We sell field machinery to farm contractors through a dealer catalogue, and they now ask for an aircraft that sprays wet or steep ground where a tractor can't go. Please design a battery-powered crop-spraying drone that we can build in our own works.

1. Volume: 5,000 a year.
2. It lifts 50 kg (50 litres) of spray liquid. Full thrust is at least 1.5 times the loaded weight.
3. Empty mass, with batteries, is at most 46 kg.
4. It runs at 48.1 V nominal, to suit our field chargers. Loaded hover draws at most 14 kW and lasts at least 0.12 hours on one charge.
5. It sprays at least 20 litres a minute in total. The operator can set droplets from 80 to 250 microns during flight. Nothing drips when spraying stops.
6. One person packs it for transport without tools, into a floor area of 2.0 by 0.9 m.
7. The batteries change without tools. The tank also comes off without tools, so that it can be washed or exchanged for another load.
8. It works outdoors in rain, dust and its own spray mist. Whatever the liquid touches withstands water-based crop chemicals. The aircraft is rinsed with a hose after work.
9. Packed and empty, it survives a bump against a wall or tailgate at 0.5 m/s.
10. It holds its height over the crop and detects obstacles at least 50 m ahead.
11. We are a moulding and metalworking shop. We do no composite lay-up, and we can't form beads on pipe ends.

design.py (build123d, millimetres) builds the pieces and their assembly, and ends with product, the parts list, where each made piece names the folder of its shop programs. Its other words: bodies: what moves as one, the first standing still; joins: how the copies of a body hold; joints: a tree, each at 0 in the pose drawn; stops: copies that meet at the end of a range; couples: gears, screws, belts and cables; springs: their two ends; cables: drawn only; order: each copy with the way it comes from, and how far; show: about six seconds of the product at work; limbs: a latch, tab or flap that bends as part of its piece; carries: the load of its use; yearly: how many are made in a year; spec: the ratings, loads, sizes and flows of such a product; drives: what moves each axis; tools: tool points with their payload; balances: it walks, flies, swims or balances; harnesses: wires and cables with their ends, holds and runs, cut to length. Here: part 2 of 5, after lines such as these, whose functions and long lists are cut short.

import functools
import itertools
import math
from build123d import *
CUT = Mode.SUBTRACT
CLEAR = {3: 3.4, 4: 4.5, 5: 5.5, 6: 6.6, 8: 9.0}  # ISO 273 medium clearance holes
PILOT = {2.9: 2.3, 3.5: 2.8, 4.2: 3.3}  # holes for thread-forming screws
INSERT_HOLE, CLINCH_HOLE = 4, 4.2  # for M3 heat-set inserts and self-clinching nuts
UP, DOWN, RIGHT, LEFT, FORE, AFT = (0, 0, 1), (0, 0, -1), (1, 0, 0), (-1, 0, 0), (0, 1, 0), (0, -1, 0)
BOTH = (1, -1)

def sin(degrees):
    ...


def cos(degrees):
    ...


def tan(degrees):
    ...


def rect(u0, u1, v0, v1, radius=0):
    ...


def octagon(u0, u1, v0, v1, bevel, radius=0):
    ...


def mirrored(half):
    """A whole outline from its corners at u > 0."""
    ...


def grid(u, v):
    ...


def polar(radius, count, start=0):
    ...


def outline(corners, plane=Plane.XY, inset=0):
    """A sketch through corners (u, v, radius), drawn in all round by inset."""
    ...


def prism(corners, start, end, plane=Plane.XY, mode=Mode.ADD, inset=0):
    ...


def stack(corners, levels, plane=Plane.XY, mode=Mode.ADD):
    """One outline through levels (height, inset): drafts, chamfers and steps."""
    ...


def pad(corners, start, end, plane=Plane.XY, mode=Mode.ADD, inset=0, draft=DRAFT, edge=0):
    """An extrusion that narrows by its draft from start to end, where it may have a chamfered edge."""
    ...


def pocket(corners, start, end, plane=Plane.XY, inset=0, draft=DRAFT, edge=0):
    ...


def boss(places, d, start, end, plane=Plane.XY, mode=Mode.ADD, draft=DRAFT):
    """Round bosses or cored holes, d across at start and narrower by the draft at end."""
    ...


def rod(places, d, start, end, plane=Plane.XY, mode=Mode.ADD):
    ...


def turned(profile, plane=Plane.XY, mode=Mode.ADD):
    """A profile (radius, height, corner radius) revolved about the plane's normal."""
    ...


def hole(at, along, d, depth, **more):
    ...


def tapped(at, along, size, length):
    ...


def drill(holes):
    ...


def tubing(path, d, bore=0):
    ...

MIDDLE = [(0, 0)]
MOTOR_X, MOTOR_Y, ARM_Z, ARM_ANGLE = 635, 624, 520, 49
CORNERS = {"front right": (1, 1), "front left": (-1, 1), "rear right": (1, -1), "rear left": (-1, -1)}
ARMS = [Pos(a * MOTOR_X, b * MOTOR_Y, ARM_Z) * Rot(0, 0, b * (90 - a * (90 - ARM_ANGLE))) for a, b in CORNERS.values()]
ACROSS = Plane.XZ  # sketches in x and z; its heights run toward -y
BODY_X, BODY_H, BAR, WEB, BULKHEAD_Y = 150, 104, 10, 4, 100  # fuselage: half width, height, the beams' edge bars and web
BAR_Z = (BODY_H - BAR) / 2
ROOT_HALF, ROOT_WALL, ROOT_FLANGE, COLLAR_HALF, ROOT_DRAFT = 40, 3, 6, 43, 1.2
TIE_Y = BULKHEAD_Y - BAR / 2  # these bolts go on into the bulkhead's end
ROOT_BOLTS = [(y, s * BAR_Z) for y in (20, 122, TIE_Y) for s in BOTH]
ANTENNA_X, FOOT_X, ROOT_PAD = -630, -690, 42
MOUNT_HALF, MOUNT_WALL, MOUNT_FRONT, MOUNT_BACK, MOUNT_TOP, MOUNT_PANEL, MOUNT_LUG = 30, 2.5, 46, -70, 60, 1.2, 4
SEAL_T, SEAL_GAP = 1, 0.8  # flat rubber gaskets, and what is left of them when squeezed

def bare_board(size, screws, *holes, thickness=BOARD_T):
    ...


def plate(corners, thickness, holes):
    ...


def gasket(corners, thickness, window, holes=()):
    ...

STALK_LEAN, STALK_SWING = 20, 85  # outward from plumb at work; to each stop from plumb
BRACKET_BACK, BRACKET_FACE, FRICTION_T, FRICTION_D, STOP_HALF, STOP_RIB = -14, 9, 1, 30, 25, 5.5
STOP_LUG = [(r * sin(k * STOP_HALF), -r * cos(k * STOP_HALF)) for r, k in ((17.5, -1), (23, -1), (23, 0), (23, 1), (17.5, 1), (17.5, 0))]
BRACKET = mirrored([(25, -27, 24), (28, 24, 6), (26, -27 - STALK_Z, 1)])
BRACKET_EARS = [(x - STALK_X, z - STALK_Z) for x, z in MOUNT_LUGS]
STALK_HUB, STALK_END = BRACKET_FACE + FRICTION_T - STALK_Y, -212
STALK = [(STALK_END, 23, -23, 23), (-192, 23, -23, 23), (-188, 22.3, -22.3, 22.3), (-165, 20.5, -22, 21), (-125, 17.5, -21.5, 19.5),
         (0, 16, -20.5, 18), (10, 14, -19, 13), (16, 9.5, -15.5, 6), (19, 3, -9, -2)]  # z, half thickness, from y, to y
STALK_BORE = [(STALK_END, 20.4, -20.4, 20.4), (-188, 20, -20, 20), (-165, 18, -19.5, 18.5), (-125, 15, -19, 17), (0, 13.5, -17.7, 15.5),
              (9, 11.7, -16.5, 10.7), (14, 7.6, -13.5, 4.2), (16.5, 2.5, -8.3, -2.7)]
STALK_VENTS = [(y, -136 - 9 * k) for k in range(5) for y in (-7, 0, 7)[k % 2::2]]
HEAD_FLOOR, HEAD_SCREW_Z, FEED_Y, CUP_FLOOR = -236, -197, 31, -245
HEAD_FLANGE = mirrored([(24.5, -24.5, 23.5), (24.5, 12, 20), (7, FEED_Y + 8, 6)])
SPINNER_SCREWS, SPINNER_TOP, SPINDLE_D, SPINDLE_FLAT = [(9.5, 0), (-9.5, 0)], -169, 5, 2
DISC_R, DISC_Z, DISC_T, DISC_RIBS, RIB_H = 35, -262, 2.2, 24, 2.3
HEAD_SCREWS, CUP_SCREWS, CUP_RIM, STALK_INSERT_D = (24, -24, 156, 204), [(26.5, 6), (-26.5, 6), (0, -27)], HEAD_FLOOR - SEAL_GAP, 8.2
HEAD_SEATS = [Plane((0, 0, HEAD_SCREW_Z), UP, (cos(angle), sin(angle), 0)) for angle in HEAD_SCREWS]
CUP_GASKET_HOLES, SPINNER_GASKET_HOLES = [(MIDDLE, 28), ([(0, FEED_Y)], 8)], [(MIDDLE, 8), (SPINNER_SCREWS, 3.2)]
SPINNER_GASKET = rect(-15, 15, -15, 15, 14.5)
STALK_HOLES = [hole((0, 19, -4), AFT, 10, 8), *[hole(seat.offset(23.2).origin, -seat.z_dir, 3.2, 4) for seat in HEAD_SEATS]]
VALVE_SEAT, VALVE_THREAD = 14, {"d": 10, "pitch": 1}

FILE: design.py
HEAD_HOLES = [*[hole(seat.offset(21).origin, -seat.z_dir, INSERT_HOLE, 6) for seat in HEAD_SEATS],
              hole((0, FEED_Y, HEAD_FLOOR + VALVE_SEAT), DOWN, 9, VALVE_SEAT + 5, tap=VALVE_THREAD["d"], pitch=VALVE_THREAD["pitch"], tap_depth=VALVE_SEAT + 2.5)]


def make_stalk_bracket():
    stop = STALK_SWING + STOP_HALF - 0.3
    with BuildPart() as bracket:
        pad(BRACKET, -BRACKET_FACE, -BRACKET_BACK, ACROSS, edge=1)
        pad(rect(-39, 39, 31, 44, 5), -BRACKET_FACE, -MOUNT_LUG, ACROSS, draft=2)
        with BuildPart(mode=CUT):
            pad(BRACKET, -BRACKET_FACE, -BRACKET_BACK - 3, ACROSS, inset=2.5)
            turned([(0, -BRACKET_BACK), (FRICTION_D / 2 + 0.4, -BRACKET_BACK), (FRICTION_D / 2, -BRACKET_FACE), (12.5, -BRACKET_FACE),
                    (12.1, -BRACKET_BACK - 3), (6.9, -BRACKET_BACK - 3), (6.5, -BRACKET_FACE), (0, -BRACKET_FACE)], ACROSS, CUT)
            for s in BOTH:
                pocket(rect(13, 29, 0, -s * STOP_RIB), -BRACKET_BACK, -BRACKET_FACE, Plane(Rot(0, 90 + s * stop, 0) * ACROSS.location), draft=0.6)
        boss(MIDDLE, 6.7, -BRACKET_FACE, -BRACKET_BACK, ACROSS, CUT, 0.6)
        boss(BRACKET_EARS, CLEAR[4] + 0.2, -MOUNT_LUG, -BRACKET_FACE, ACROSS, CUT)
    return bracket.part


KNOB_D, KNOB_H, KNOB_SEAT = 50, 11, 6


def make_stalk_knob():
    with BuildPart() as knob:
        turned([(0, 0), (KNOB_D / 2, 0), (KNOB_D / 2 - 0.5, KNOB_H, 1.5), (20.5, KNOB_H, 1), (19.5, 3.5, 1), (0, 3.5)])
        pad(rect(-21, 21, -2.2, 2.2), 3, KNOB_H + 2, draft=3)
        boss(MIDDLE, 16, 3, KNOB_H + 2, draft=2)
        pocket(polar(5.9, 6), KNOB_H + 2, KNOB_SEAT, draft=0.6)  # ISO 4017 M6 head
        boss(MIDDLE, CLEAR[6], KNOB_SEAT, 0, mode=CUT)
    return knob.part


def stalk_body(rows, mode=Mode.ADD):
    loft([outline(rect(-half, half, y0, y1, half - 0.2), Plane.XY.offset(z)) for z, half, y0, y1 in rows], ruled=True, mode=mode)


def make_stalk(cast=False):
    with BuildPart() as stalk:
        turned([(12.3, 4), (FRICTION_D / 2 + 0.4, 4), (FRICTION_D / 2, -STALK_HUB), (12.7, -STALK_HUB)], ACROSS)
        boss(MIDDLE, 15.5, 14, -STALK_HUB, ACROSS)
        pad(STOP_LUG, 16, 5 - STALK_HUB, ACROSS, draft=0.6)
        stalk_body(STALK)
        stalk_body(STALK_BORE, CUT)
        rod(MIDDLE, STALK_INSERT_D, 19.5, -STALK_HUB, ACROSS, CUT)  # seat of the M6 insert
        for s in BOTH:
            with BuildSketch(Plane.YZ.offset(s * 24)):
                with Locations(*STALK_VENTS):
                    Rectangle(4, 8)
            extrude(amount=-s * 14, taper=2, mode=CUT)
        drill([] if cast else STALK_HOLES)
    return stalk.part


def make_atomizer_housing(cast=False):
    with BuildPart() as housing:
        pad(HEAD_FLANGE, HEAD_FLOOR, HEAD_FLOOR + 3, draft=2)
        turned([(17.2, HEAD_FLOOR + 3), (21.5, HEAD_FLOOR + 3), (21.2, STALK_END), (20.35, STALK_END), (20, -190, 0.5), (17.7, -190)])
        for angle in HEAD_SCREWS:  # pads for the inserts
            pad(rect(15.6, 19, -4.5, 4.5), HEAD_FLOOR + 3, HEAD_SCREW_Z + 5.5, Plane.XY.rotated((0, 0, angle)), draft=0.6)
        boss(CUP_SCREWS, 7.4, HEAD_FLOOR, HEAD_FLOOR + 3, draft=2)
        rod(MIDDLE, 30.8, HEAD_FLOOR + 3 - SEAL_GAP, HEAD_FLOOR + 3, mode=CUT)  # for the gasket under the motor
        boss([(0, FEED_Y)], 15.5, HEAD_FLOOR + 3, HEAD_FLOOR + VALVE_SEAT)
        boss([(0, FEED_Y)], 8.8, HEAD_FLOOR + VALVE_SEAT, HEAD_FLOOR, mode=CUT)
        for places, d in ((MIDDLE, 8.3), (SPINNER_SCREWS, CLEAR[3]), (CUP_SCREWS, 3.2)):
            rod(places, d, HEAD_FLOOR, HEAD_FLOOR + 3, mode=CUT)
        drill([] if cast else HEAD_HOLES)
    return housing.part


def make_feed_cup():
    """Leads the liquid from the valve in to the disc's hub. Its inside is"""
    with BuildPart() as cup:
        pad(HEAD_FLANGE, CUP_RIM, CUP_FLOOR, draft=4, edge=2)
        boss(CUP_SCREWS, 7.4, CUP_RIM, CUP_FLOOR + 2.1, draft=2)
        boss(CUP_SCREWS, PILOT[2.9], CUP_RIM, CUP_FLOOR, mode=CUT, draft=0.5)
        boss(MIDDLE, 22, CUP_FLOOR, CUP_FLOOR - 6, draft=2)
        pocket(HEAD_FLANGE, CUP_RIM, CUP_FLOOR + 2.2, inset=2.2, draft=4, edge=1)
        boss(MIDDLE, 18.5, CUP_FLOOR + 3, CUP_FLOOR - 6, mode=CUT, draft=2)
    return cup.part


def make_cup_gasket():
    return plate(HEAD_FLANGE, SEAL_T, CUP_GASKET_HOLES)


def make_motor_gasket():
    return plate(SPINNER_GASKET, SEAL_T, SPINNER_GASKET_HOLES)


def flatted(d, flat, start, end, mode=Mode.ADD, plane=Plane.XY):
    """A shaft or bore with a driving flat."""
    with BuildSketch(plane.offset(start)) as section:
        Circle(d / 2)
        with Locations((flat + d / 2, 0)):
            Rectangle(d, d, mode=CUT)
    extrude(section.sketch, end - start, mode=mode)


def make_atomizer_disc():
    with BuildPart() as disc:
        turned([(1.7, DISC_Z), (DISC_R, DISC_Z), (DISC_R - 0.2, DISC_Z + DISC_T), (5.3, DISC_Z + DISC_T, 2), (5, CUP_FLOOR + 2), (1.7, CUP_FLOOR + 2)])
        with BuildSketch(Plane.XY.offset(DISC_Z + DISC_T)):
            with PolarLocations(24, DISC_RIBS):
                Rectangle(19, 1.3, rotation=20)
            with PolarLocations(DISC_R - 2.5, DISC_RIBS, -2):
                Rectangle(3, 1.3, rotation=20)  # teeth that split each channel's stream
        extrude(amount=RIB_H)
        flatted(SPINDLE_D, SPINDLE_FLAT, DISC_Z + 3, DISC_Z + 8, CUT)
        boss(MIDDLE, SPINDLE_D + 0.4, CUP_FLOOR + 2, DISC_Z + 8, mode=CUT, draft=0.8)
    return disc.part


def make_disc_cover():
    z = DISC_Z + DISC_T + RIB_H
    with BuildPart() as cover:
        turned([(DISC_R, z), (DISC_R - 0.3, z + 1.6), (30, z + 2.6, 6), (19, z + 10.5, 4), (13, z + 11), (13.1, z + 9.2), (18.3, z + 8.6, 3), (30, z)])
    return cover.part


def make_atomizer_motor():
    with BuildPart() as motor:
        turned([(2.55, HEAD_FLOOR), (4, HEAD_FLOOR), (4, HEAD_FLOOR + 3), (15, HEAD_FLOOR + 3), (15, SPINNER_TOP, 2), (0, SPINNER_TOP),
                (0, HEAD_FLOOR + 30), (2.55, HEAD_FLOOR + 30)])
        rod(SPINNER_SCREWS, 3, HEAD_FLOOR + 3, HEAD_FLOOR + 10, mode=CUT)
    return motor.part


def make_atomizer_spindle():
    with BuildPart() as spindle:
        rod(MIDDLE, SPINDLE_D, CUP_FLOOR + 2, HEAD_FLOOR + 30)
        flatted(SPINDLE_D, SPINDLE_FLAT, DISC_Z + 3, CUP_FLOOR + 2)
        rod(MIDDLE, 3, DISC_Z + 3, DISC_Z + 10, mode=CUT)
    return spindle.part


VALVE_TOP = -135


def make_drip_valve():
    with BuildPart() as valve:
        top = VALVE_TOP - HEAD_FLOOR
        turned([(3.5, 0), (5, 0), (5, VALVE_SEAT), (7, VALVE_SEAT), (7, 19), (5.5, 21), (5.5, 24), (7, 26), (7, 50), (5, 53), (5, top - 26), (7, top - 24),
                (7, top), (3.5, top)])
    return valve.part


# ---------------------------------------------------------------- Fuselage
BEAM_END, WINDOW_Y, WINDOW_D = 136, 56, 64
DECK_Z, KEEL_Z, BELLY_T = ARM_Z + BODY_H / 2, ARM_Z - BODY_H / 2, 2
BEAM = [(x, z, r) for z, x, r in mirrored([(BODY_H / 2, 0, 0.5), (BODY_H / 2, -BAR, 0.5), (BAR_Z - BAR / 2, -BAR, 1), (BAR_Z - 8, -WEB, 2)])]
BELLY_SCREWS, HANDLE_Y = [*grid(BODY_X - BAR / 2, 60), *grid(75, TIE_Y)], 108
COVER_SCREWS = grid(100, TIE_Y)
BATTERY_X, BATTERY_Y, BATTERY_Z = 67, -224, 300
BAY_SCREWS, SOCKET_EAR, SOCKET_WINDOW = [*grid(20, BAR_Z), *grid(120, BAR_Z)], 38, 40
TOGGLE_SCREWS = (-22, 8)  # heights from the arms' plane
SIDE_BEAM_HOLES = [*[hole((0, s * WINDOW_Y, 0), LEFT, WINDOW_D, WEB + 1) for s in BOTH],
                   *[hole((0, s * y, z), LEFT, CLEAR[5], BAR + 1) if y == TIE_Y else tapped((0, s * y, z), LEFT, 5, BAR + 2) for y, z in ROOT_BOLTS for s in BOTH],
                   *[tapped((-BAR / 2, y, -BODY_H / 2), UP, 4, 12) for _, y in BELLY_SCREWS[:2]],
                   *[tapped((-BAR / 2, s * HANDLE_Y, BODY_H / 2), DOWN, 5, 12) for s in BOTH],
                   *[tapped((0, 0, s * BAR_Z), LEFT, 5, BAR + 2) for s in BOTH]]
BULKHEAD_END = BODY_X - BAR
BULKHEAD_HOLES = [*[tapped((-BAR / 2, y, z), (0, -y / BULKHEAD_END, 0), 5, 13) for y, z in grid(BULKHEAD_END, BAR_Z)],
                  *[tapped((-BAR / 2, x, -BODY_H / 2), UP, 4, 12) for x, _ in BELLY_SCREWS[4::2]],
                  *[tapped((-BAR / 2, x, BODY_H / 2), DOWN, 4, 12) for x, _ in COVER_SCREWS[::2]]]
NOSE_ROOF_SCREWS = [(s * 60, BODY_H / 2 + BAR_Z) for s in BOTH]  # x, height over the belly: they hang the nose on the upper edge bar
FRONT_BULKHEAD_HOLES = [*BULKHEAD_HOLES, *[hole((0, s * 36, 0), LEFT, WINDOW_D, WEB + 1) for s in BOTH],
                        *[hole((0, x, BAR_Z), LEFT, CLEAR[3], BAR + 1) for x, _ in NOSE_ROOF_SCREWS]]
REAR_BULKHEAD_HOLES = [*BULKHEAD_HOLES, *[hole((0, s * BATTERY_X, 0), LEFT, SOCKET_WINDOW, WEB + 1) for s in BOTH],
                       *[tapped((0, y, z), LEFT, 5, BAR + 2) for y, z in BAY_SCREWS],
                       *[tapped((0, a + b, 0), LEFT, 4, WEB + 2) for a, b in grid(BATTERY_X, SOCKET_EAR)]]


def beam(end, holes):
    with BuildPart() as part:
        prism(BEAM, -end, end, ACROSS)
        drill(holes)
    return part.part


def make_side_beam():
    return beam(BEAM_END, SIDE_BEAM_HOLES)


def make_front_bulkhead():
    return beam(BULKHEAD_END, FRONT_BULKHEAD_HOLES)


def make_rear_bulkhead():
    return beam(BULKHEAD_END, REAR_BULKHEAD_HOLES)


NOSE_TIP, NOSE_FLANGE, SKIN = 404, 10, 2.4
GASKET_T, GASKET_GAP = 1.5, 1  # foam gaskets are left a third thinner
NOSE_BACK = BULKHEAD_Y + GASKET_GAP
NOSE = mirrored([(104, BULKHEAD_Y - 40), (104, 230, 200), (98, NOSE_TIP, 28)])
NOSE_LEVELS = [(0, 0), (70, 2), (88, 5), (99, 12), (103.5, 24)]  # height over the belly, inset
NOSE_BRIM = mirrored([(114, BULKHEAD_Y - 10), (114, 231, 200), (107.6, NOSE_TIP + NOSE_FLANGE, 38)])
NOSE_GASKET, NOSE_GASKET_WINDOW = rect(-108, 108, 0, BODY_H, 2), rect(-76, 76, 8, 92, 8)
NOSE_SCREWS = [(s * x, y) for x, y in ((109, 125), (109, 235), (104.5, 360)) for s in BOTH]
BELLY = mirrored([(BODY_X, -BULKHEAD_Y, 4), (BODY_X, BEAM_END - 20, 10), (114, BEAM_END + 20, 20), *NOSE_BRIM[1:3]])
HUB_Y, HUB_BOARD, HUB_BOARD_HOLES, STANDOFF = 27, (110, 72), grid(50, 31), 8
HUB_ARM_PLUGS = [(a * 48, b * 10) for a, b in CORNERS.values()]
HUB_NOSE_PLUGS, HUB_NOSE_Y = {"Flight computer": -22, "Terrain radar": -38, "Obstacle radar": 22, "Radar servo": 38}, 26
COMPUTER_Y, COMPUTER_FEET = 215, grid(66, 25)
RADAR_Y, RADAR_Z, RADAR_SWING, RADAR_HALF, YOKE_X = 335, 532, 45, 42.5, 43
YOKE_SCREWS = [(s * 30, RADAR_Y) for s in BOTH]
# Both downward sensors stand so far ahead that the tank lies 28 degrees off their axes.
TERRAIN_AT, DOWN_CAMERA_AT, FRONT_CAMERA_AT, TERRAIN_EAR, CAMERA_EAR = (-58, 376), (58, 376), (0, 384), 28, 18
RISER_X, RISER_Y, PAYLOAD_AT, PAYLOAD_D, GROMMET_D = 96, -81.5, (30, -76), 16, 14
SENSOR_SCREWS = [(x + s * ear, y) for (x, y), ear in ((TERRAIN_AT, TERRAIN_EAR), (DOWN_CAMERA_AT, CAMERA_EAR), (FRONT_CAMERA_AT, CAMERA_EAR)) for s in BOTH]
UNIT_SCREWS = [*[(x, COMPUTER_Y + y) for x, y in COMPUTER_FEET], *SENSOR_SCREWS, *YOKE_SCREWS]
STANDOFFS = [(x, HUB_Y + y) for x, y in HUB_BOARD_HOLES]
GROMMETS, DRAINS = [(s * RISER_X, RISER_Y) for s in BOTH], grid(132, 82)
BELLY_NUTS = [*NOSE_SCREWS, *UNIT_SCREWS, *STANDOFFS]
BELLY_HOLES = [(BELLY_SCREWS, CLEAR[4]), (BELLY_NUTS, CLINCH_HOLE), (GROMMETS, GROMMET_D), (DRAINS, 5),
               ([PAYLOAD_AT], PAYLOAD_D + 0.2), ([TERRAIN_AT], 40), ([DOWN_CAMERA_AT], 16)]
EAR_T = 3  # of the bought units' feet


def make_belly_plate():
    return plate(BELLY, BELLY_T, BELLY_HOLES)


LENS_Z = 16
NOSE_HOLES = [hole((0, NOSE_TIP + 1, LENS_Z), AFT, 18, 6)]
NOSE_LEAN = NOSE_LEVELS[1][1] / NOSE_LEVELS[1][0]
NOSE_FACE, NOSE_BOSS, NOSE_COLLAR, NOSE_PILOT = Plane((0, BULKHEAD_Y, 0), LEFT, FORE), 7, 5.8, 11  # the collars set the gasket's gap
NOSE_GASKET_HOLES = [(NOSE_ROOF_SCREWS, NOSE_COLLAR + 0.1)]


def make_nose_cover(cast=False):
    with BuildPart() as cover:
        stack(NOSE, NOSE_LEVELS)
        pad(NOSE_BRIM, 0, EAR_T, draft=2)
        stack(NOSE, [(z - SKIN * (k / 4) ** 2, inset + SKIN * (1 - (k / 4.4) ** 3)) for k, (z, inset) in enumerate(NOSE_LEVELS)], mode=CUT)
        for x, z in NOSE_ROOF_SCREWS:
            pad(rect(x - NOSE_BOSS / 2, x + NOSE_BOSS / 2, BULKHEAD_Y - SKIN, BULKHEAD_Y + NOSE_PILOT + 2, 2),
                NOSE_LEVELS[-1][0] - SKIN / 2, z - NOSE_BOSS / 2, edge=1.2)
        split(bisect_by=Plane((0, NOSE_BACK, 0), z_dir=FORE))
        rod(NOSE_ROOF_SCREWS, NOSE_COLLAR, 0, GASKET_GAP, NOSE_FACE)
        boss(NOSE_ROOF_SCREWS, PILOT[2.9], 0, NOSE_PILOT, NOSE_FACE, CUT, 0.5)
        rod(NOSE_SCREWS, CLEAR[3], 0, EAR_T, mode=CUT)
        drill([] if cast else NOSE_HOLES)
    return cover.part


DECK, DECK_CROWN = rect(-BODY_X, BODY_X, -BULKHEAD_Y, BULKHEAD_Y, 2), octagon(-122, 122, -88, 88, 30, 20)
DECK_WINDOW, DECK_COLLAR, HANDLE_SCREWS = rect(-136, 136, -86, 86, 6), 6.4, grid(BODY_X - BAR / 2, HANDLE_Y)
DECK_EARS = mirrored([(x, s * y, 2) for s in (-1, 1) for x, y in ((BODY_X, HANDLE_Y + 10), (133, HANDLE_Y + 10), (133, BULKHEAD_Y + 2))[::s]])
DECK_LEVELS = [(0, 0), (16, 6), (21, 16)]


def make_top_cover():
    """Closes the fuselage's box, which the rotors twist when the aircraft yaws."""
    with BuildPart() as cover:
        pad(DECK_EARS, 0, EAR_T, draft=2)
        boss(COVER_SCREWS, DECK_COLLAR, 0, -GASKET_GAP)
        for x, y in HANDLE_SCREWS:
            pad(rect(x - 4.5, x + 4.5, y - 7.5, y + 7.5, 1), 0, -GASKET_GAP)
        stack(DECK_CROWN, DECK_LEVELS)
        fillet(cover.faces().filter_by(Plane.XY).filter_by_position(Axis.Z, EAR_T - 0.1, EAR_T + 0.1)[0].inner_wires()[0].edges(), 1)
        stack(DECK_CROWN, [(0, 2.6), (14.3, 8), (18.6, 16.6)], mode=CUT)
        rod(COVER_SCREWS, CLEAR[4], -GASKET_GAP, EAR_T, mode=CUT)
        rod(HANDLE_SCREWS, CLEAR[5], -GASKET_GAP, EAR_T, mode=CUT)
    return cover.part


COVER_GASKET_HOLES = [(COVER_SCREWS, DECK_COLLAR + 0.1)]


def make_cover_gasket():
    return gasket(DECK, GASKET_T, DECK_WINDOW, COVER_GASKET_HOLES)


def make_nose_gasket():
    return gasket(NOSE_GASKET, GASKET_T, NOSE_GASKET_WINDOW, NOSE_GASKET_HOLES)


HANDLE_HALF, HANDLE_FOOT = 11, 5
HANDLE = mirrored([(58, 48, 12), (76, 0), (HANDLE_Y + 9, 0), (HANDLE_Y + 9, HANDLE_FOOT, 2), (100, HANDLE_FOOT, 2), (76, 70, 26)])
HANDLE_POCKETS = [[(78.2, 3, 1), (97, 3, 1), (85, 36, 1), (65.8, 36, 1)], [(64.6, 39, 1), (84, 39, 1), (74, 67, 22), (42, 67, 1), (42, 51, 1), (60, 51, 14)],
                  rect(1.5, 39, 51, 67, 1)]
HANDLE_HOLES = [hole((0, s * HANDLE_Y, HANDLE_FOOT), DOWN, CLEAR[5], HANDLE_FOOT + 1) for s in BOTH]


def make_handle(cast=False):
    with BuildPart() as handle:
        for s in BOTH:
            pad(HANDLE, 0, s * HANDLE_HALF, Plane.YZ, draft=0.6)
            for cell in HANDLE_POCKETS:
                for way in BOTH:
                    pocket([(way * y, z, r) for y, z, r in cell], s * HANDLE_HALF, s * 1.5, Plane.YZ)
        drill([] if cast else HANDLE_HOLES)
    return handle.part


FRAME_Z, FRAME_HALF = 434, 26  # the spray module's frame
FOOT_H, FOOT_PIN, FOOT_SEAT = ARM_Z - ROOT_PAD - FRAME_Z - FRAME_HALF, 16, 4
FEET = [arm * Pos(FOOT_X, 0, -ROOT_PAD) * Rot(180, 0, 0) for arm in ARMS]


def make_locating_foot():
    with BuildPart() as foot:
        turned([(2.8, 0), (7.2, 0), (7.6, FOOT_H - 3), (16.3, FOOT_H - 3), (17, 0), (20, 0), (19.3, FOOT_H, 2), (FOOT_PIN / 2, FOOT_H),
                (FOOT_PIN / 2 - 0.1, FOOT_H + 4), (FOOT_PIN / 2 - 1.2, FOOT_H + 7), (5.2, FOOT_H + 7), (4.8, FOOT_SEAT), (2.9, FOOT_SEAT)])
    return foot.part


POST_DEPTH, POST_HALF, POST_WALL, POST_FOOT = 46, 10, 2.6, 6
TOGGLE_X, POST_SCREWS = BODY_X + POST_DEPTH, [(0, s * BAR_Z) for s in BOTH]
POST_ENDS = [(0, rect(-POST_HALF, POST_HALF, -42, 44, 4)), (POST_DEPTH, rect(1.2 - POST_HALF, POST_HALF - 1.2, -34, 20, 4))]
POST_ARCH = rect(-POST_HALF - 2, POST_HALF + 2, -38, 38)
POST_HOLES = [tapped((POST_DEPTH, 0, z), LEFT, 5, 12) for z in TOGGLE_SCREWS]


def make_toggle_post(cast=False):
    """Stands on both edge bars of the side beam, and bridges the roots' flanges."""
    with BuildPart() as post:
        loft([outline(corners, Plane.YZ.offset(x)) for x, corners in POST_ENDS])
        pad(rect(-POST_HALF - 0.5, POST_HALF + 0.5, -BODY_H / 2 - 1, BODY_H / 2 + 1, 3), 0, POST_FOOT, Plane.YZ, draft=2)
        with BuildPart(mode=CUT):
            loft([outline(corners, Plane.YZ.offset(max(x - 4, 0)), POST_WALL) for x, corners in POST_ENDS])
            for z in TOGGLE_SCREWS:
                pocket(rect(-POST_HALF, POST_HALF, z - 5, z + 5), POST_DEPTH, POST_DEPTH - 10, Plane.YZ, draft=4)
        pocket(POST_ARCH, 0, ROOT_FLANGE + 0.8, Plane.YZ, draft=4)
        boss(POST_SCREWS, CLEAR[5] + 0.6, POST_FOOT, 0, Plane.YZ, CUT, 3)
        if cast:
            boss([(0, z) for z in TOGGLE_SCREWS], 4, POST_DEPTH, POST_DEPTH - 10, Plane.YZ, CUT, 2)
        drill([] if cast else POST_HOLES)
    return post.part


# Over-centre toggle, shut: x out from the post, z from the arms' plane. The bail's pins lie inside the line from hook to pivot.
TOGGLE_PIVOT, BAIL_PIN, BAIL_HALF, BAIL_WIRE = (13, -26), (8, -8), 22, 5
BAIL_END = (11, FRAME_Z + FRAME_HALF - ARM_Z - BAIL_WIRE / 2)


def make_toggle_base():
    with BuildPart() as base:
        prism([(0, -34), (19, -34, 5), (19, -19, 5), (2, -12), (2, 18), (0, 18)], -11, 11, ACROSS)
        prism(rect(2, 20, -35, 20), -9, 9, ACROSS, CUT)
        for s in BOTH:
            rod([TOGGLE_PIVOT], 5, s * 9, s * 15, ACROSS)
        prism([(2, -10), (24, -10), (22.02, -8.3), (22.02, -9), (2, -9)], -4, 4, ACROSS)  # safety catch
        rod([(0, z) for z in TOGGLE_SCREWS], CLEAR[5], 0, 2, Plane.YZ, CUT)
    return base.part


def make_toggle_lever():
    with BuildPart() as lever:
        prism([(6, -33, 5), (22, -33, 5), (22, 0, 10), (16, 26, 1), (12, 26, 1), (3, -6, 6)], -13.5, 13.5, ACROSS)
        prism([(0, -35), (20, -35), (20, 0), (13.5, 27), (0, 27)], -11.5, 11.5, ACROSS, CUT)
        rod([TOGGLE_PIVOT, BAIL_PIN], 5, -14, 14, ACROSS, CUT)
        rod([(0, z) for z in TOGGLE_SCREWS], 12, 10, 24, Plane.YZ, CUT)
        prism(rect(18, 24, -12, -9), -4.2, 4.2, ACROSS, CUT)
    return lever.part


def make_toggle_bail():
    with BuildPart() as bail:
        with BuildLine():
            half = [(BAIL_PIN, 11.5), (BAIL_PIN, BAIL_HALF), (BAIL_END, BAIL_HALF)]
            path = FilletPolyline(*[(x, s * y, z) for s in BOTH for (x, z), y in half[::s]], radius=6)
        tubing(path, BAIL_WIRE)
    return bail.part


# Two copper bars join the packs in parallel and feed the four arms.
BUS_T, BUS_HALF, BUS_W = 5, 77, 20
BUSBARS = [(-76, ARM_Z + 12), (-48, ARM_Z - 8)]  # y and underside of plus and minus
LUG_X = (20, -20, 44, -44, 0)  # the four arms, then the distribution board
BUSBAR, BUS_HOLES = rect(-BUS_HALF, BUS_HALF, -BUS_W / 2, BUS_W / 2, 3), [(s * BATTERY_X, 0) for s in BOTH]


def make_busbar():
    return plate(BUSBAR, BUS_T, [(BUS_HOLES, CLEAR[5]), ([(x, 0) for x in LUG_X], 5)])


FUSE_TAB, FUSE_END = 1, 22


def make_feed_fuse():
    with BuildPart() as fuse:
        prism(rect(-5, 5, -5, 10, 3), 0, FUSE_TAB)
        prism(rect(-6, 6, 7, FUSE_END, 1), 0, 9)
        rod(MIDDLE, CLEAR[5], 0, FUSE_TAB, mode=CUT)
    return fuse.part


def make_distribution_board():
    return bare_board(HUB_BOARD, HUB_BOARD_HOLES)


def unit(size, ears, radius=4):
    """A sealed box on feet."""
    prism(rect(-size[0] / 2, size[0] / 2, -size[1] / 2, size[1] / 2, radius), 0, size[2])
    for y in {y for _, y in ears}:
        prism(rect(-ears[0][0] - 5, ears[0][0] + 5, y - 5, y + 5, 3), 0, EAR_T)
    rod(ears, CLEAR[3], 0, EAR_T, mode=CUT)


COMPUTER, TERRAIN, CAMERA = (120, 76, 40), (44, 44, 18), (26, 22, 28)


def make_flight_computer():
    with BuildPart() as computer:
        unit(COMPUTER, COMPUTER_FEET)
        with Locations((0, 0, COMPUTER[2])), GridLocations(8, 1, 13, 1):
            Box(2, COMPUTER[1] - 12, 8)
    return computer.part


def make_terrain_radar():
    with BuildPart() as radar:
        unit(TERRAIN, [(TERRAIN_EAR, 0), (-TERRAIN_EAR, 0)])
        turned([(0, 0), (19, 0), (19, -6, 3), (0, -6)])
    return radar.part


def make_camera(looks_down):
    with BuildPart() as camera:
        unit(CAMERA, [(CAMERA_EAR, 0), (-CAMERA_EAR, 0)], 2)
        if looks_down:
            rod(MIDDLE, 14, -5, 0)
        else:
            rod([(0, LENS_Z)], 14, 0, -16, ACROSS)
    return camera.part


YOKE_H, YOKE_HALF, YOKE_WALL, SERVO_EAR, SERVO_EARS = RADAR_Z - KEEL_Z, 10, EAR_T, 3, (12, -30)
YOKE = mirrored([(YOKE_X + YOKE_WALL, 0, 2 * YOKE_WALL), (YOKE_X + YOKE_WALL, YOKE_H + 18), (YOKE_X, YOKE_H + 18), (YOKE_X, YOKE_WALL, YOKE_WALL)])
YOKE_HOLES = [hole((-YOKE_X - YOKE_WALL - 1, 0, YOKE_H), RIGHT, 6.2, YOKE_WALL + 3), hole((YOKE_X + YOKE_WALL + 1, 0, YOKE_H), LEFT, 10, YOKE_WALL + 3),
              *[tapped((YOKE_X + YOKE_WALL + 1, 0, YOKE_H + z), LEFT, 3, YOKE_WALL + 3) for z in SERVO_EARS],
              *[hole((x, 0, EAR_T), DOWN, CLEAR[3], EAR_T + 1) for x, _ in YOKE_SCREWS]]


def make_radar_yoke():
    with BuildPart() as yoke:
        prism(YOKE, -YOKE_HALF, YOKE_HALF, ACROSS)
        drill(YOKE_HOLES)
    return yoke.part


def make_obstacle_radar():
    with BuildPart() as radar:
        prism(rect(-9, 9, -24, 24, 4), -RADAR_HALF, RADAR_HALF, Plane.YZ)
        rod(MIDDLE, 5, 12 - YOKE_X, -YOKE_X, Plane.YZ, CUT)
        flatted(6.04, 2.52, YOKE_X - 12, YOKE_X, CUT, Plane.YZ)
    return radar.part


def make_servo_shaft():
    with BuildPart() as shaft:
        flatted(6, 2.5, YOKE_X - 12, YOKE_X, plane=Plane.YZ)
        rod(MIDDLE, 6, YOKE_X, YOKE_X + 16, Plane.YZ)
    return shaft.part


def make_radar_servo():
    face = YOKE_X + YOKE_WALL
    with BuildPart() as servo:
        prism(rect(-8, 8, SERVO_EARS[1] + 5, SERVO_EARS[0] - 5, 1), face, face + 24, Plane.YZ)
        prism(rect(-8, 8, SERVO_EARS[1] - 4, SERVO_EARS[0] + 4, 2), face, face + SERVO_EAR, Plane.YZ)
        rod([(0, z) for z in SERVO_EARS], 3.2, face, face + SERVO_EAR, Plane.YZ, CUT)
        rod(MIDDLE, 6.1, face, face + 13, Plane.YZ, CUT)
    return servo.part


ANTENNA_STUD, ANTENNA_NUT_Z = 10, 36.5


def make_antenna(d, base, height):
    with BuildPart() as antenna:
        turned([(0, -ANTENNA_STUD), (4, -ANTENNA_STUD), (4, 0), (base / 2, 0), (base / 2 - 1, 18, 3), (d / 2 + 0.7, 21), (d / 2, height, 2), (0, height)])
    return antenna.part

# ---------------------------------------------------------------- Battery bay
BAY_HALF, BAY_BACK, BAY_RIM, BAY_PEAK, BAY_TIP, BAY_WALL, BAY_DRAFT = 139.8, -327, 570, 588, 408, 3, 0.6
BAY_PLAN = mirrored([(BAY_HALF, BAY_BACK, 14), (BAY_HALF, -BULKHEAD_Y + 10)])
BAY_ROOM = mirrored([(BAY_HALF - BAY_WALL, BAY_BACK + BAY_WALL, 11), (BAY_HALF - BAY_WALL, -BULKHEAD_Y - BAY_WALL, 3)])
FLAP_Y, FLAP_HALF, FLAP_SILL, DIVIDER_Z = -212, 29, 540, 440
BAY_TOP = [(-370, BAY_RIM), (-305, BAY_RIM), (-258, BAY_PEAK), (FLAP_Y - FLAP_HALF - 4, BAY_PEAK), (FLAP_Y - FLAP_HALF - 1, FLAP_SILL),
           (FLAP_Y + FLAP_HALF + 1, FLAP_SILL), (FLAP_Y + FLAP_HALF + 4, DECK_Z + 4), (-125, DECK_Z - 0.5), (-60, DECK_Z - 0.5)]
BAY_BOTTOM = [(-60, KEEL_Z - 4), (-112, KEEL_Z - 4), (-142, BAY_TIP), (-166, BAY_TIP), (-282, 461), (-370, 455)]
BAY_GRIP = mirrored([(62, BAY_BACK + 2), (50, BAY_BACK - 28, 10)])


def bay_lean(z):
    return (BAY_PEAK + 2 - z) * tan(BAY_DRAFT)


def on_bay(x, y, z, way):
    """A plane on the bay's drafted outside."""
    return Plane(Vector(x, y, z) - Vector(way) * bay_lean(z), Vector(UP).cross(Vector(way)), Vector(way) + Vector(0, 0, -tan(BAY_DRAFT)))


RATING_PLATES = [on_bay(s * 94.5, BAY_BACK, 513, AFT) for s in BOTH]
RATING_SCREWS, RATING_T = grid(22.5, 37), 0.8
FLAPS = [on_bay(s * BAY_HALF, FLAP_Y, FLAP_SILL, (s, 0, 0)) for s in BOTH]
FLAP_SCREWS, FLAP_T, FLAP_END, FLAP_RANGE = [(u, v) for u in (15, -15) for v in (-9, -43)], 2.2, 50, 11
BAY_HOLES = [hole(plane.from_local_coords(at), -plane.z_dir, 3.2, BAY_WALL + 1)
             for planes, places in ((RATING_PLATES, RATING_SCREWS), (FLAPS, FLAP_SCREWS)) for plane in planes for at in places]
SHELL_X, SHELL_Y, SHELL_BEVEL, SHELL_T, SHELL_Z, SHELL_BEND = 59, 88, 12, 1, (10, 268), 1.5
LEDGE_OUT, LEDGE_H, LEDGE_Y = 6, 5, (-14, 38)


def make_battery_bay(cast=False):
    top, front = BAY_PEAK + 2, Plane.XZ.offset(BULKHEAD_Y)
    seat, stop = BATTERY_Z + SHELL_Z[1], BATTERY_Y + LEDGE_Y[1]
    posts = {FLAP_Y: seat, stop + 1.2: seat + LEDGE_H}  # each pack's ledges stand on the first and behind the second
    with BuildPart() as bay:
        pad(BAY_PLAN, top, BAY_TIP - 2, draft=BAY_DRAFT)
        pad(mirrored([(60, BAY_BACK + 2.5), (55, BAY_BACK - 1.2)]), BAY_RIM, 450, draft=BAY_DRAFT)
        pad(BAY_GRIP, BAY_RIM, BAY_RIM - 10, draft=2)
        pocket(mirrored([(57, BAY_BACK - 1.3), (47.5, BAY_BACK - 24, 6)]), BAY_RIM - 10, BAY_RIM, draft=1)
        with BuildPart(mode=CUT):
            pad(BAY_ROOM, top, BAY_TIP - 2, draft=BAY_DRAFT)
            pocket(rect(-2.6, 2.6, BAY_BACK, -BULKHEAD_Y), DIVIDER_Z, top, draft=0.55)  # divider
            for s in BOTH:  # guide ribs
                pocket(rect(s * (BATTERY_X - 7), s * (BATTERY_X - 2.6), BAY_BACK, BATTERY_Y - SHELL_Y - 0.2), DIVIDER_Z, 560, draft=BAY_DRAFT)
                pocket(rect(s * (BATTERY_X - 2.2), s * (BATTERY_X + 2.2), BATTERY_Y + SHELL_Y + 0.1, -BULKHEAD_Y), BAY_TIP - 3, 490, draft=BAY_DRAFT)
                for y in (-262, *posts):
                    pocket(rect(s * (BATTERY_X + SHELL_X + 0.2), s * BAY_HALF, y - 2.8, y + 2.8), BAY_TIP - 3, 560, draft=BAY_DRAFT)
                    pocket(rect(-s * 1.5, s * (BATTERY_X - SHELL_X - 0.3), y - 2.2, y + 2.2), DIVIDER_Z, 560, draft=BAY_DRAFT)
        prism([*BAY_TOP, *BAY_BOTTOM], -150, 150, Plane.YZ, Mode.INTERSECT)
        for y, height in posts.items():
            for x0, x1, half in ((SHELL_X + 1.4 - BATTERY_X, BATTERY_X - SHELL_X - 1.4, 1.1),
                                 *[(s * (BATTERY_X + SHELL_X + 1.7), s * (BAY_HALF - 1.5), 1.35) for s in BOTH]):
                pad(rect(x0, x1, y - half, y + half), FLAP_SILL, height, draft=BAY_DRAFT)
        split(bisect_by=front)
        boss([(s * BATTERY_X, ARM_Z) for s in BOTH], SOCKET_WINDOW, 0, 5, front, CUT)
        boss([(x, ARM_Z + z) for x, z in BAY_SCREWS], CLEAR[5] + 0.2, 0, 5, front, CUT)
        boss([(a + b, ARM_Z) for a, b in grid(BATTERY_X, SOCKET_EAR)], CLEAR[4] + 0.2, 0, 5, front, CUT)
        drill([] if cast else BAY_HOLES)
    return bay.part


RATING_PLATE, RATING_HOLES = rect(-27, 27, -42, 42, 3), [(RATING_SCREWS, 3.2)]


def make_rating_plate():
    return plate(RATING_PLATE, RATING_T, RATING_HOLES)


HOOK_V = BATTERY_Z + SHELL_Z[1] + LEDGE_H - FLAP_SILL + 0.4
HOOK_IN = BAY_HALF - BATTERY_X - SHELL_X - LEDGE_OUT + 3.6


def make_battery_catch():
    """A spring flap whose barb lies over the ledge of the battery's lid."""
    with BuildPart() as catch:
        pad(mirrored([(21, -FLAP_END, 4), (21, -4, 3), (FLAP_HALF - 1, 3, 3), (FLAP_HALF - 1, FLAP_END, 5)]), 0, FLAP_T, draft=3, edge=0.8)
        pad(rect(-20, 20, HOOK_V, HOOK_V + 1.5), 0, 1 - HOOK_IN, draft=0.6)
        for u in (-17, 0, 17):  # ramps, by which the sinking pack pushes it aside
            loft([outline(rect(u - 1.2, u + 1.2, HOOK_V, FLAP_END - 2)), outline(rect(u - 1, u + 1, HOOK_V + 0.2, HOOK_V + 1.1), Plane.XY.offset(-HOOK_IN))])
        rod(FLAP_SCREWS, 3.2, 0, FLAP_T, mode=CUT)
    return catch.part


# ---------------------------------------------------------------- Batteries: the origin under the foot's middle
PACKS = [Pos(s * BATTERY_X, BATTERY_Y, BATTERY_Z) for s in BOTH]
PACK = octagon(-SHELL_X, SHELL_X, -SHELL_Y, SHELL_Y, SHELL_BEVEL, SHELL_BEND + SHELL_T)
PACK_ROOM = octagon(-SHELL_X, SHELL_X, -SHELL_Y, SHELL_Y, SHELL_BEVEL + 3, 6)  # the bevels are thicker, for the screws
LID_TOP, LID_SKIRT, FOOT_TOP, PACK_WALL, CELL_TOP = 308, 250, 32, 2.4, 246
VENT, VENT_PITCH, FIRST_VENT, VENT_ROWS, SEAM = 7, 15, 42, 14, 0.2
END_VENTS, SIDE_VENTS = (-36, -17, 9, 26), (14, 30, 50, 64)
END_BEADS, SIDE_BEAD, BEAD_Z, BEAD_W, BEAD_DEPTH = (-26.5, 17.5), 40, (42, 240), 2, 1  # sunk between the rows of vents
BEVELS = [Plane((x, y, 0), (-y / abs(y), x / abs(x), 0), (x / abs(x), y / abs(y), 0)) for x, y in grid(SHELL_X - SHELL_BEVEL / 2, SHELL_Y - SHELL_BEVEL / 2)]
LOW_GUARD_Z, LID_SCREW_Z, HIGH_GUARD_Z, GUARD_T = 19, 259, 290, 3.5
GRIP_SCREWS, BUTTON_AT, REST_Z = [(0, 66), (0, -66)], (38, 60), 281
PACK_FOOT_HOLES = [hole(bevel.from_local_coords((0, LOW_GUARD_Z)), -bevel.z_dir, INSERT_HOLE, 7) for bevel in BEVELS]
PACK_LID_HOLES = [*[hole(bevel.from_local_coords((0, z)), -bevel.z_dir, INSERT_HOLE, 7) for bevel in BEVELS for z in (LID_SCREW_Z, HIGH_GUARD_Z)],
                  hole((0, -SHELL_Y, REST_Z), FORE, CLEAR[4], 6)]


def vents(columns):
    return [(u, FIRST_VENT + k * VENT_PITCH) for n, u in enumerate(columns) for k in range(n in (0, 3), VENT_ROWS)]


def make_battery_shell():
    """The rear half; turned round, it is the front half."""
    with BuildPart() as shell:
        prism(PACK, *SHELL_Z)
        prism(PACK, *SHELL_Z, mode=CUT, inset=SHELL_T)
        split(bisect_by=Plane.XZ.offset(SEAM))
        for plane, places in ((Plane.XZ, vents(END_VENTS)), (Plane.YZ, vents([-y for y in SIDE_VENTS]))):
            with BuildSketch(plane):
                with Locations(*places):
                    Rectangle(VENT, VENT)
            extrude(amount=100, both=True, mode=CUT)
        beads = [((u, -SHELL_Y, 0), AFT) for u in END_BEADS] + [((s * SHELL_X, -SIDE_BEAD, 0), (s, 0, 0)) for s in BOTH]
        for (at, out), (face, mode) in itertools.product(beads, ((-SHELL_T, Mode.ADD), (0, CUT))):
            stack(rect(-BEAD_W / 2, BEAD_W / 2, *BEAD_Z), [(face, -BEAD_DEPTH), (face - BEAD_DEPTH, 0)], Plane(at, Vector(UP).cross(Vector(out)), out), mode)
        for bevel in BEVELS[1::2]:
            rod([(0, LOW_GUARD_Z), (0, LID_SCREW_Z)], 3.2, -2, 1, bevel, CUT)
    return shell.part


def make_battery_foot(cast=False):
    with BuildPart() as foot:
        pad(PACK, SHELL_Z[0], 0, edge=1.5)
        pad(PACK, SHELL_Z[0], FOOT_TOP, inset=SHELL_T + 0.05, draft=0.6)
        pocket(PACK_ROOM, FOOT_TOP, 3, inset=SHELL_T + PACK_WALL, draft=0.6)
        rod([*grid(30, 60), *grid(30, 20)], 12, 0, 3, mode=CUT)  # drains
        drill([] if cast else PACK_FOOT_HOLES)
    return foot.part


LID_WELL = rect(-27, 27, -54, 54, 8)


def make_battery_lid(cast=False):
    with BuildPart() as lid:
        pad(PACK, SHELL_Z[1], LID_TOP, draft=0.6, edge=3)
        pad(rect(-SHELL_X - LEDGE_OUT, SHELL_X + LEDGE_OUT, *LEDGE_Y, 2), SHELL_Z[1], SHELL_Z[1] + LEDGE_H)
        pad(PACK, SHELL_Z[1], LID_SKIRT, inset=SHELL_T + 0.05, draft=0.6)
        with BuildPart(mode=CUT):
            pad(PACK_ROOM, LID_SKIRT, LID_TOP - 3, inset=SHELL_T + PACK_WALL - 0.2, draft=0.6, edge=1.5)
            pad(rect(-27, 27, SHELL_Y - 10, SHELL_Y + 5), LID_SKIRT, SHELL_Z[1] + 15, draft=3)  # the plug's neck passes here
            pocket(LID_WELL, LID_TOP, LID_TOP - 21, inset=-2.6, draft=5)
            boss(GRIP_SCREWS, 9.5, LID_TOP, LID_TOP - 14, mode=CUT)
        pocket(LID_WELL, LID_TOP, LID_TOP - 18.4, draft=5)
        boss(GRIP_SCREWS, PILOT[4.2], LID_TOP, LID_TOP - 12, mode=CUT, draft=0.5)
        rod([BUTTON_AT], 12.4, LID_TOP - 4, LID_TOP, mode=CUT)
        drill([] if cast else PACK_LID_HOLES)
    return lid.part


GRIP, GRIP_H, GRIP_SEAT = rect(-13, 13, -80, 80, 6), 11, 3


def make_battery_grip():
    with BuildPart() as grip:
        pad(GRIP, 0, GRIP_H, draft=5, edge=2)
        with BuildPart(mode=CUT):
            pad(GRIP, 0, GRIP_H - 3, inset=2.8, draft=5, edge=1)
            boss(GRIP_SCREWS, 14.5, GRIP_H, 0, mode=CUT, draft=2)
        boss(GRIP_SCREWS, 9.4, GRIP_H, GRIP_SEAT, mode=CUT, draft=2)
        rod(GRIP_SCREWS, 4.5, 0, GRIP_SEAT, mode=CUT)
    return grip.part


GUARD = mirrored([(17, -20, 4), (17, -4, 8), (11, 18, 4)])


def make_corner_guard():
    """Wraps a bevel of the pack: z out from the bevel, y along the pack."""
    half = SHELL_BEVEL / math.sqrt(2)
    with BuildPart() as guard:
        pad(GUARD, -9, GUARD_T, draft=0.6)
        prism(mirrored([(half, 0), (half + 12, -12), (half + 17, -12), (half + 1.5, GUARD_T, 4)]), -30, 30, ACROSS, Mode.INTERSECT)
        turned([(0, 0), (1.6, 0), (1.6, 1.5), (3, 1.5), (3.2, GUARD_T), (0, GUARD_T)], mode=CUT)
    return guard.part


REST, REST_DEPTH, REST_SEAT = mirrored([(22, BAY_RIM - BATTERY_Z - REST_Z, 1), (16, 16, 4)]), 16, 3


def make_battery_rest():
    """Stands on the bay's rear rim."""
    with BuildPart() as rest:
        pad(REST, 0, REST_DEPTH, draft=0.6, edge=1.5)
        with BuildPart(mode=CUT):
            pad(REST, 0, REST_DEPTH - 2.5, inset=2.2, draft=0.6)
            boss(MIDDLE, 14, REST_DEPTH, 0, mode=CUT)
        boss(MIDDLE, 9.2, REST_DEPTH, REST_SEAT, mode=CUT)
        rod(MIDDLE, 4.5, 0, REST_SEAT, mode=CUT)
    return rest.part


def make_cell_stack():
    with BuildPart() as cells:
        prism(octagon(-SHELL_X, SHELL_X, -SHELL_Y, SHELL_Y, SHELL_BEVEL + 9, 6), 3, CELL_TOP, inset=SHELL_T + PACK_WALL + 0.4)
    return cells.part


PLUG_Y, PLUG_Z, PLUG_HALF, BLADE_DEPTH = (SHELL_Y + 6, SHELL_Y + 26), 244, 25, 16
SOCKET_FACE_Y = -BULKHEAD_Y - BAY_WALL - bay_lean(ARM_Z - 18) - BATTERY_Y
PLUG_BLADES = [rect(x - 1.5, x + 1.5, PLUG_Y[0] + 4, PLUG_Y[1] - 4) for x in (-16, -8, 8, 16)]


def make_battery_manager():
    with BuildPart() as manager:
        prism(rect(-46, 46, -72, 72, 5), CELL_TOP, SHELL_Z[1] + 12)
        prism([(60, SHELL_Z[1] + 1), (PLUG_Y[0], SHELL_Z[1] + 1), (PLUG_Y[0], PLUG_Z), (PLUG_Y[1], PLUG_Z), (PLUG_Y[1], SHELL_Z[1] + 14.8, 6),
               (60, SHELL_Z[1] + 14.8)], -PLUG_HALF, PLUG_HALF, Plane.YZ)
        for blade in PLUG_BLADES:
            pad(blade, PLUG_Z, PLUG_Z - BLADE_DEPTH, draft=0, edge=1)
        rod([BUTTON_AT], 12, SHELL_Z[1], LID_TOP + 1)
    return manager.part


def make_battery_socket():
    z = ARM_Z - BATTERY_Z
    with BuildPart() as socket:
        prism(rect(-PLUG_HALF - 3, PLUG_HALF + 3, PLUG_Y[0] - 1, SOCKET_FACE_Y), z - 18, PLUG_Z - 1)
        prism(rect(-SOCKET_EAR - 6, SOCKET_EAR + 6, z - 8, z + 8, 4), -SOCKET_FACE_Y, 4 - SOCKET_FACE_Y, ACROSS)
        rod([(s * SOCKET_EAR, z) for s in BOTH], CLEAR[4], -SOCKET_FACE_Y, 4 - SOCKET_FACE_Y, ACROSS, CUT)
        for blade in PLUG_BLADES:
            stack(blade, [(PLUG_Z - BLADE_DEPTH - 1, -0.03), (PLUG_Z - 4, -0.03), (PLUG_Z - 1, -2)], mode=CUT)
        for y, top in BUSBARS:
            prism(rect(-8, 8, SOCKET_FACE_Y - 2, y - BATTERY_Y + 9), top - BATTERY_Z - 7, top - BATTERY_Z)
            rod([(0, y - BATTERY_Y)], 5, top - BATTERY_Z - 7, top - BATTERY_Z, mode=CUT)
    return socket.part


# ---------------------------------------------------------------- Spray module: frame and legs
MODULE_Y = 16  # its middle lies ahead of the rotors' middle
MODULE_SIDES = [Pos(0, MODULE_Y, 0) * Rot(0, 0, turn) for turn in (0, 180)]
LEG_D, LEG_WALL, LEG_BEND, LEG_X, LEG_LEAN, CROSS_Z = 30, 2, 55, 299, 17.5, 96
LEG_TOP, LEG_HUMP = [(z - LEG_D / 2) / cos(LEG_LEAN) for z in (FRAME_Z, CROSS_Z)]
RAIL_X, HUMP_X = [LEG_X - height * sin(LEG_LEAN) for height in (LEG_TOP, LEG_HUMP)]
LEG_PATH = [(50, LEG_TOP), (250, LEG_TOP), *mirrored([(440, 0), (228, 0), (132, LEG_HUMP)]), (-182, LEG_TOP), (-50, LEG_TOP)]
LEG_PLANE = Plane((LEG_X, 0, LEG_D / 2), FORE, (cos(LEG_LEAN), 0, sin(LEG_LEAN)))
LEG_BOLTS, HANGERS = (62, -62, 140, -140), (110, -96)
PLUMB = Vector(0, -cos(LEG_LEAN), -sin(LEG_LEAN))  # as the leg sees it


def leg_holes(side):
    return [hole(Vector(side * y, LEG_TOP) - PLUMB * LEG_D / 2, PLUMB, CLEAR[size], LEG_D + 1) for size, row in ((5, LEG_BOLTS), (6, HANGERS)) for y in row]


def leg_path(side):
    return [(side * y, z) for y, z in LEG_PATH]


def make_leg(side):
    with BuildPart() as leg:
        with BuildLine():
            path = FilletPolyline(*leg_path(side), radius=LEG_BEND)
        tubing(path, LEG_D, LEG_D - 2 * LEG_WALL)
        drill(leg_holes(side))
    return leg.part


RAIL_HALF, RAIL_END, TIE_RAIL_Y, FRAME_WALL = 26, 150, 62, 2.8
RAILS = [rect(s * (RAIL_X - RAIL_HALF), s * (RAIL_X + RAIL_HALF + 3), MODULE_Y - RAIL_END, MODULE_Y + RAIL_END, 8) for s in BOTH]
TIE_RAILS = [rect(-RAIL_X + 12, RAIL_X - 12, MODULE_Y + s * TIE_RAIL_Y - 15, MODULE_Y + s * TIE_RAIL_Y + 15) for s in BOTH]
TANK_BOLTS = grid(RAIL_X + 17, 18)  # they also hold the hook plates down, close to the toggles
HANGER_BOLTS = [(s * RAIL_X, MODULE_Y + y) for s in BOTH for y in HANGERS]  # through the legs, before and behind the liquid's centre
ROOF_BOLTS, LIQUID_AT = TANK_BOLTS + HANGER_BOLTS, (0, 62, 277)
FRAME_BOLTS = [(s * RAIL_X, MODULE_Y + y) for s in BOTH for y in LEG_BOLTS]


def make_frame_half():
    """Two of these, face to face, clamp the ends of the legs."""
    roof = FRAME_HALF - FRAME_WALL
    with BuildPart() as half:
        for rail in RAILS:
            pad(rail, 0, FRAME_HALF, edge=4)
        for rail in TIE_RAILS:
            pad(rail, 0, FRAME_HALF - 5, edge=3)
        with BuildPart(mode=CUT):
            for rail in RAILS:
                pad(rail, 0, roof, inset=FRAME_WALL, edge=2.5)
            for s, hanger in zip(BOTH, HANGERS):
                pad(rect(RAIL_HALF - RAIL_X, RAIL_X - RAIL_HALF, MODULE_Y + s * TIE_RAIL_Y - 12.2, MODULE_Y + s * TIE_RAIL_Y + 12.2), 0, roof - 5, edge=1.5)
                for y in (MODULE_Y + s * 62, MODULE_Y + hanger, s * 18):
                    pocket(rect(-210, 210, y - 1.4, y + 1.4), FRAME_HALF, 0, draft=0.6)
            boss(FRAME_BOLTS, 12, FRAME_HALF, 12, mode=CUT)
            boss(HANGER_BOLTS, 14, FRAME_HALF, 12, mode=CUT)
            boss(TANK_BOLTS, 14, FRAME_HALF, 0, mode=CUT)
        for s in BOTH:
            rod([(RAIL_X, 0), (-RAIL_X, 0)], LEG_D, -MODULE_Y + s * 48, -MODULE_Y + s * (RAIL_END + 1), ACROSS, CUT)
        boss(FRAME_BOLTS, CLEAR[5] + 0.4, 10, FRAME_HALF, mode=CUT, draft=0.6)
        boss(ROOF_BOLTS, CLEAR[6] + 0.6, 0, FRAME_HALF, mode=CUT, draft=0.6)
        boss([tuple(foot.position)[:2] for foot in FEET], FOOT_PIN + 0.7, roof - 6, FRAME_HALF, mode=CUT)
    return half.part


HOOK_T, HOOK_HALF, HOOK_END, HOOK_LIP, HOOK_ANGLE = 4, 14, TOGGLE_X + BAIL_END[0] - RAIL_X + 0.2, 10, 60
HOOK_HOLES = [([(x - RAIL_X, y) for x, y in TANK_BOLTS[:2]], CLEAR[6])]


def hook_outline(end):
    return [(x, y, r) for y, x, r in mirrored([(29, -20, 5), (29, 28, 5), (HOOK_HALF, 32, 4), (HOOK_HALF, end, 0)])]


def make_hook_plate():
    """Its lip curls down round the toggle's bail."""
    bend = Axis((HOOK_END, 0, -HOOK_T), FORE)
    with BuildPart() as hook:
        prism(hook_outline(HOOK_END), 0, HOOK_T)
        section = outline(rect(-HOOK_HALF, HOOK_HALF, 0, HOOK_T), Plane.YZ.offset(HOOK_END))
        revolve(section, bend, HOOK_ANGLE)
        extrude(section.rotate(bend, HOOK_ANGLE), HOOK_LIP)
        rod(*HOOK_HOLES[0], 0, HOOK_T, mode=CUT)
    return hook.part


CROSS_D, CROSS_WALL, CLAMP_HALF, CLAMP_WALL, CLAMP_EAR, CLAMP_SOCKET, CLAMP_GAP = 20, 4, 42, 3.5, 7, 62, 0.3
CLAMP_SCREWS, CROSS_END, SADDLE_HALF = grid(25, 23), HUMP_X - LEG_D / 2 - CLAMP_WALL - 1, 70
CROSS_SCREWS = [s * x for x in (HUMP_X - CLAMP_SOCKET + 12, SADDLE_HALF - 20) for s in BOTH]
CROSS_HOLES = [hole((x, -CROSS_D / 2, 0), FORE, CLEAR[4], CROSS_D + 1) for x in CROSS_SCREWS]
TEE_HOLES = [hole((12 - CLAMP_SOCKET, -14, 0), FORE, CLEAR[4], 29)]


def make_cross_tube():
    with BuildPart() as tube:
        rod(MIDDLE, CROSS_D, -CROSS_END, CROSS_END, Plane.YZ)
        rod(MIDDLE, CROSS_D - 2 * CROSS_WALL, -CROSS_END, CROSS_END, Plane.YZ, CUT)
        drill(CROSS_HOLES)
    return tube.part


def clamp_shell(way):
    rod(MIDDLE, LEG_D + 2 * CLAMP_WALL, -50, 50, ACROSS)
    pad(rect(-CLAMP_HALF, CLAMP_HALF, -40, 40), way * CLAMP_GAP, way * 30, Plane.YZ, Mode.INTERSECT, draft=3)
    for y, z in CLAMP_SCREWS[::2]:
        pad(rect(y - 6, y + 6, -z - 6, z + 6, 4), way * CLAMP_GAP, way * CLAMP_EAR, Plane.YZ, draft=2)
    boss(CLAMP_SCREWS, CLEAR[5] + 0.3, way * CLAMP_EAR, 0, Plane.YZ, CUT)


def make_clamp_cap():
    with BuildPart() as cap:
        clamp_shell(1)
        rod(MIDDLE, LEG_D, -50, 50, ACROSS, CUT)
    return cap.part


def make_clamp_tee(cast=False):
    with BuildPart() as tee:
        clamp_shell(-1)
        boss(MIDDLE, CROSS_D + 8, -8, -CLAMP_SOCKET, Plane.YZ, draft=0.6)
        boss(MIDDLE, CROSS_D + 1.25, -CLAMP_SOCKET, -8, Plane.YZ, CUT, 0.55)
        rod(MIDDLE, LEG_D, -50, 50, ACROSS, CUT)
        drill([] if cast else TEE_HOLES)
    return tee.part


# ---------------------------------------------------------------- Tank
TANK_WALL, TANK_EDGE, TANK_BLEND = 3.5, 14, 6
TANK_TOP, TANK_KEEL, TANK_BACK = 398, 126, -72  # TANK_BACK: the recessed wall that carries the pumps
TANK_FRONT = mirrored([(72, TANK_KEEL), (344, 208), (348, 338), (284, TANK_TOP)])  # the legs' humps pass 5 mm below it when they are fitted
TANK_PLAN = mirrored([(108, TANK_BACK, 20), (150, -148), (244, -148), (380, -56), (380, 66), (170, 354)])
TANK_SIDE = [(-200, 40), (-10, 40), (-10, 90), (178, 164), (300, 316), (226, 420), (-200, 420)]  # clears the legs
SUMP = mirrored([(30, 68), (52, 138)])
SUMP_FRONT, OUTLET_Z, OUTLET_D = -8, 102, 30
NECK_D, NECK_LEAN, NECK_AT, MOUTH_D = 124, 24, (312, 14, 452), 104
NECKS = [Plane((s * NECK_AT[0], *NECK_AT[1:]), FORE, (s * sin(NECK_LEAN), 0, cos(NECK_LEAN))) for s in BOTH]
INSERT_D, INSERT_COLLAR, PROBE_AT, PROBE_D = 12, 4, (0, 20), 20
WALL_Y = TANK_BACK - INSERT_COLLAR  # what is screwed to the rear wall bears here
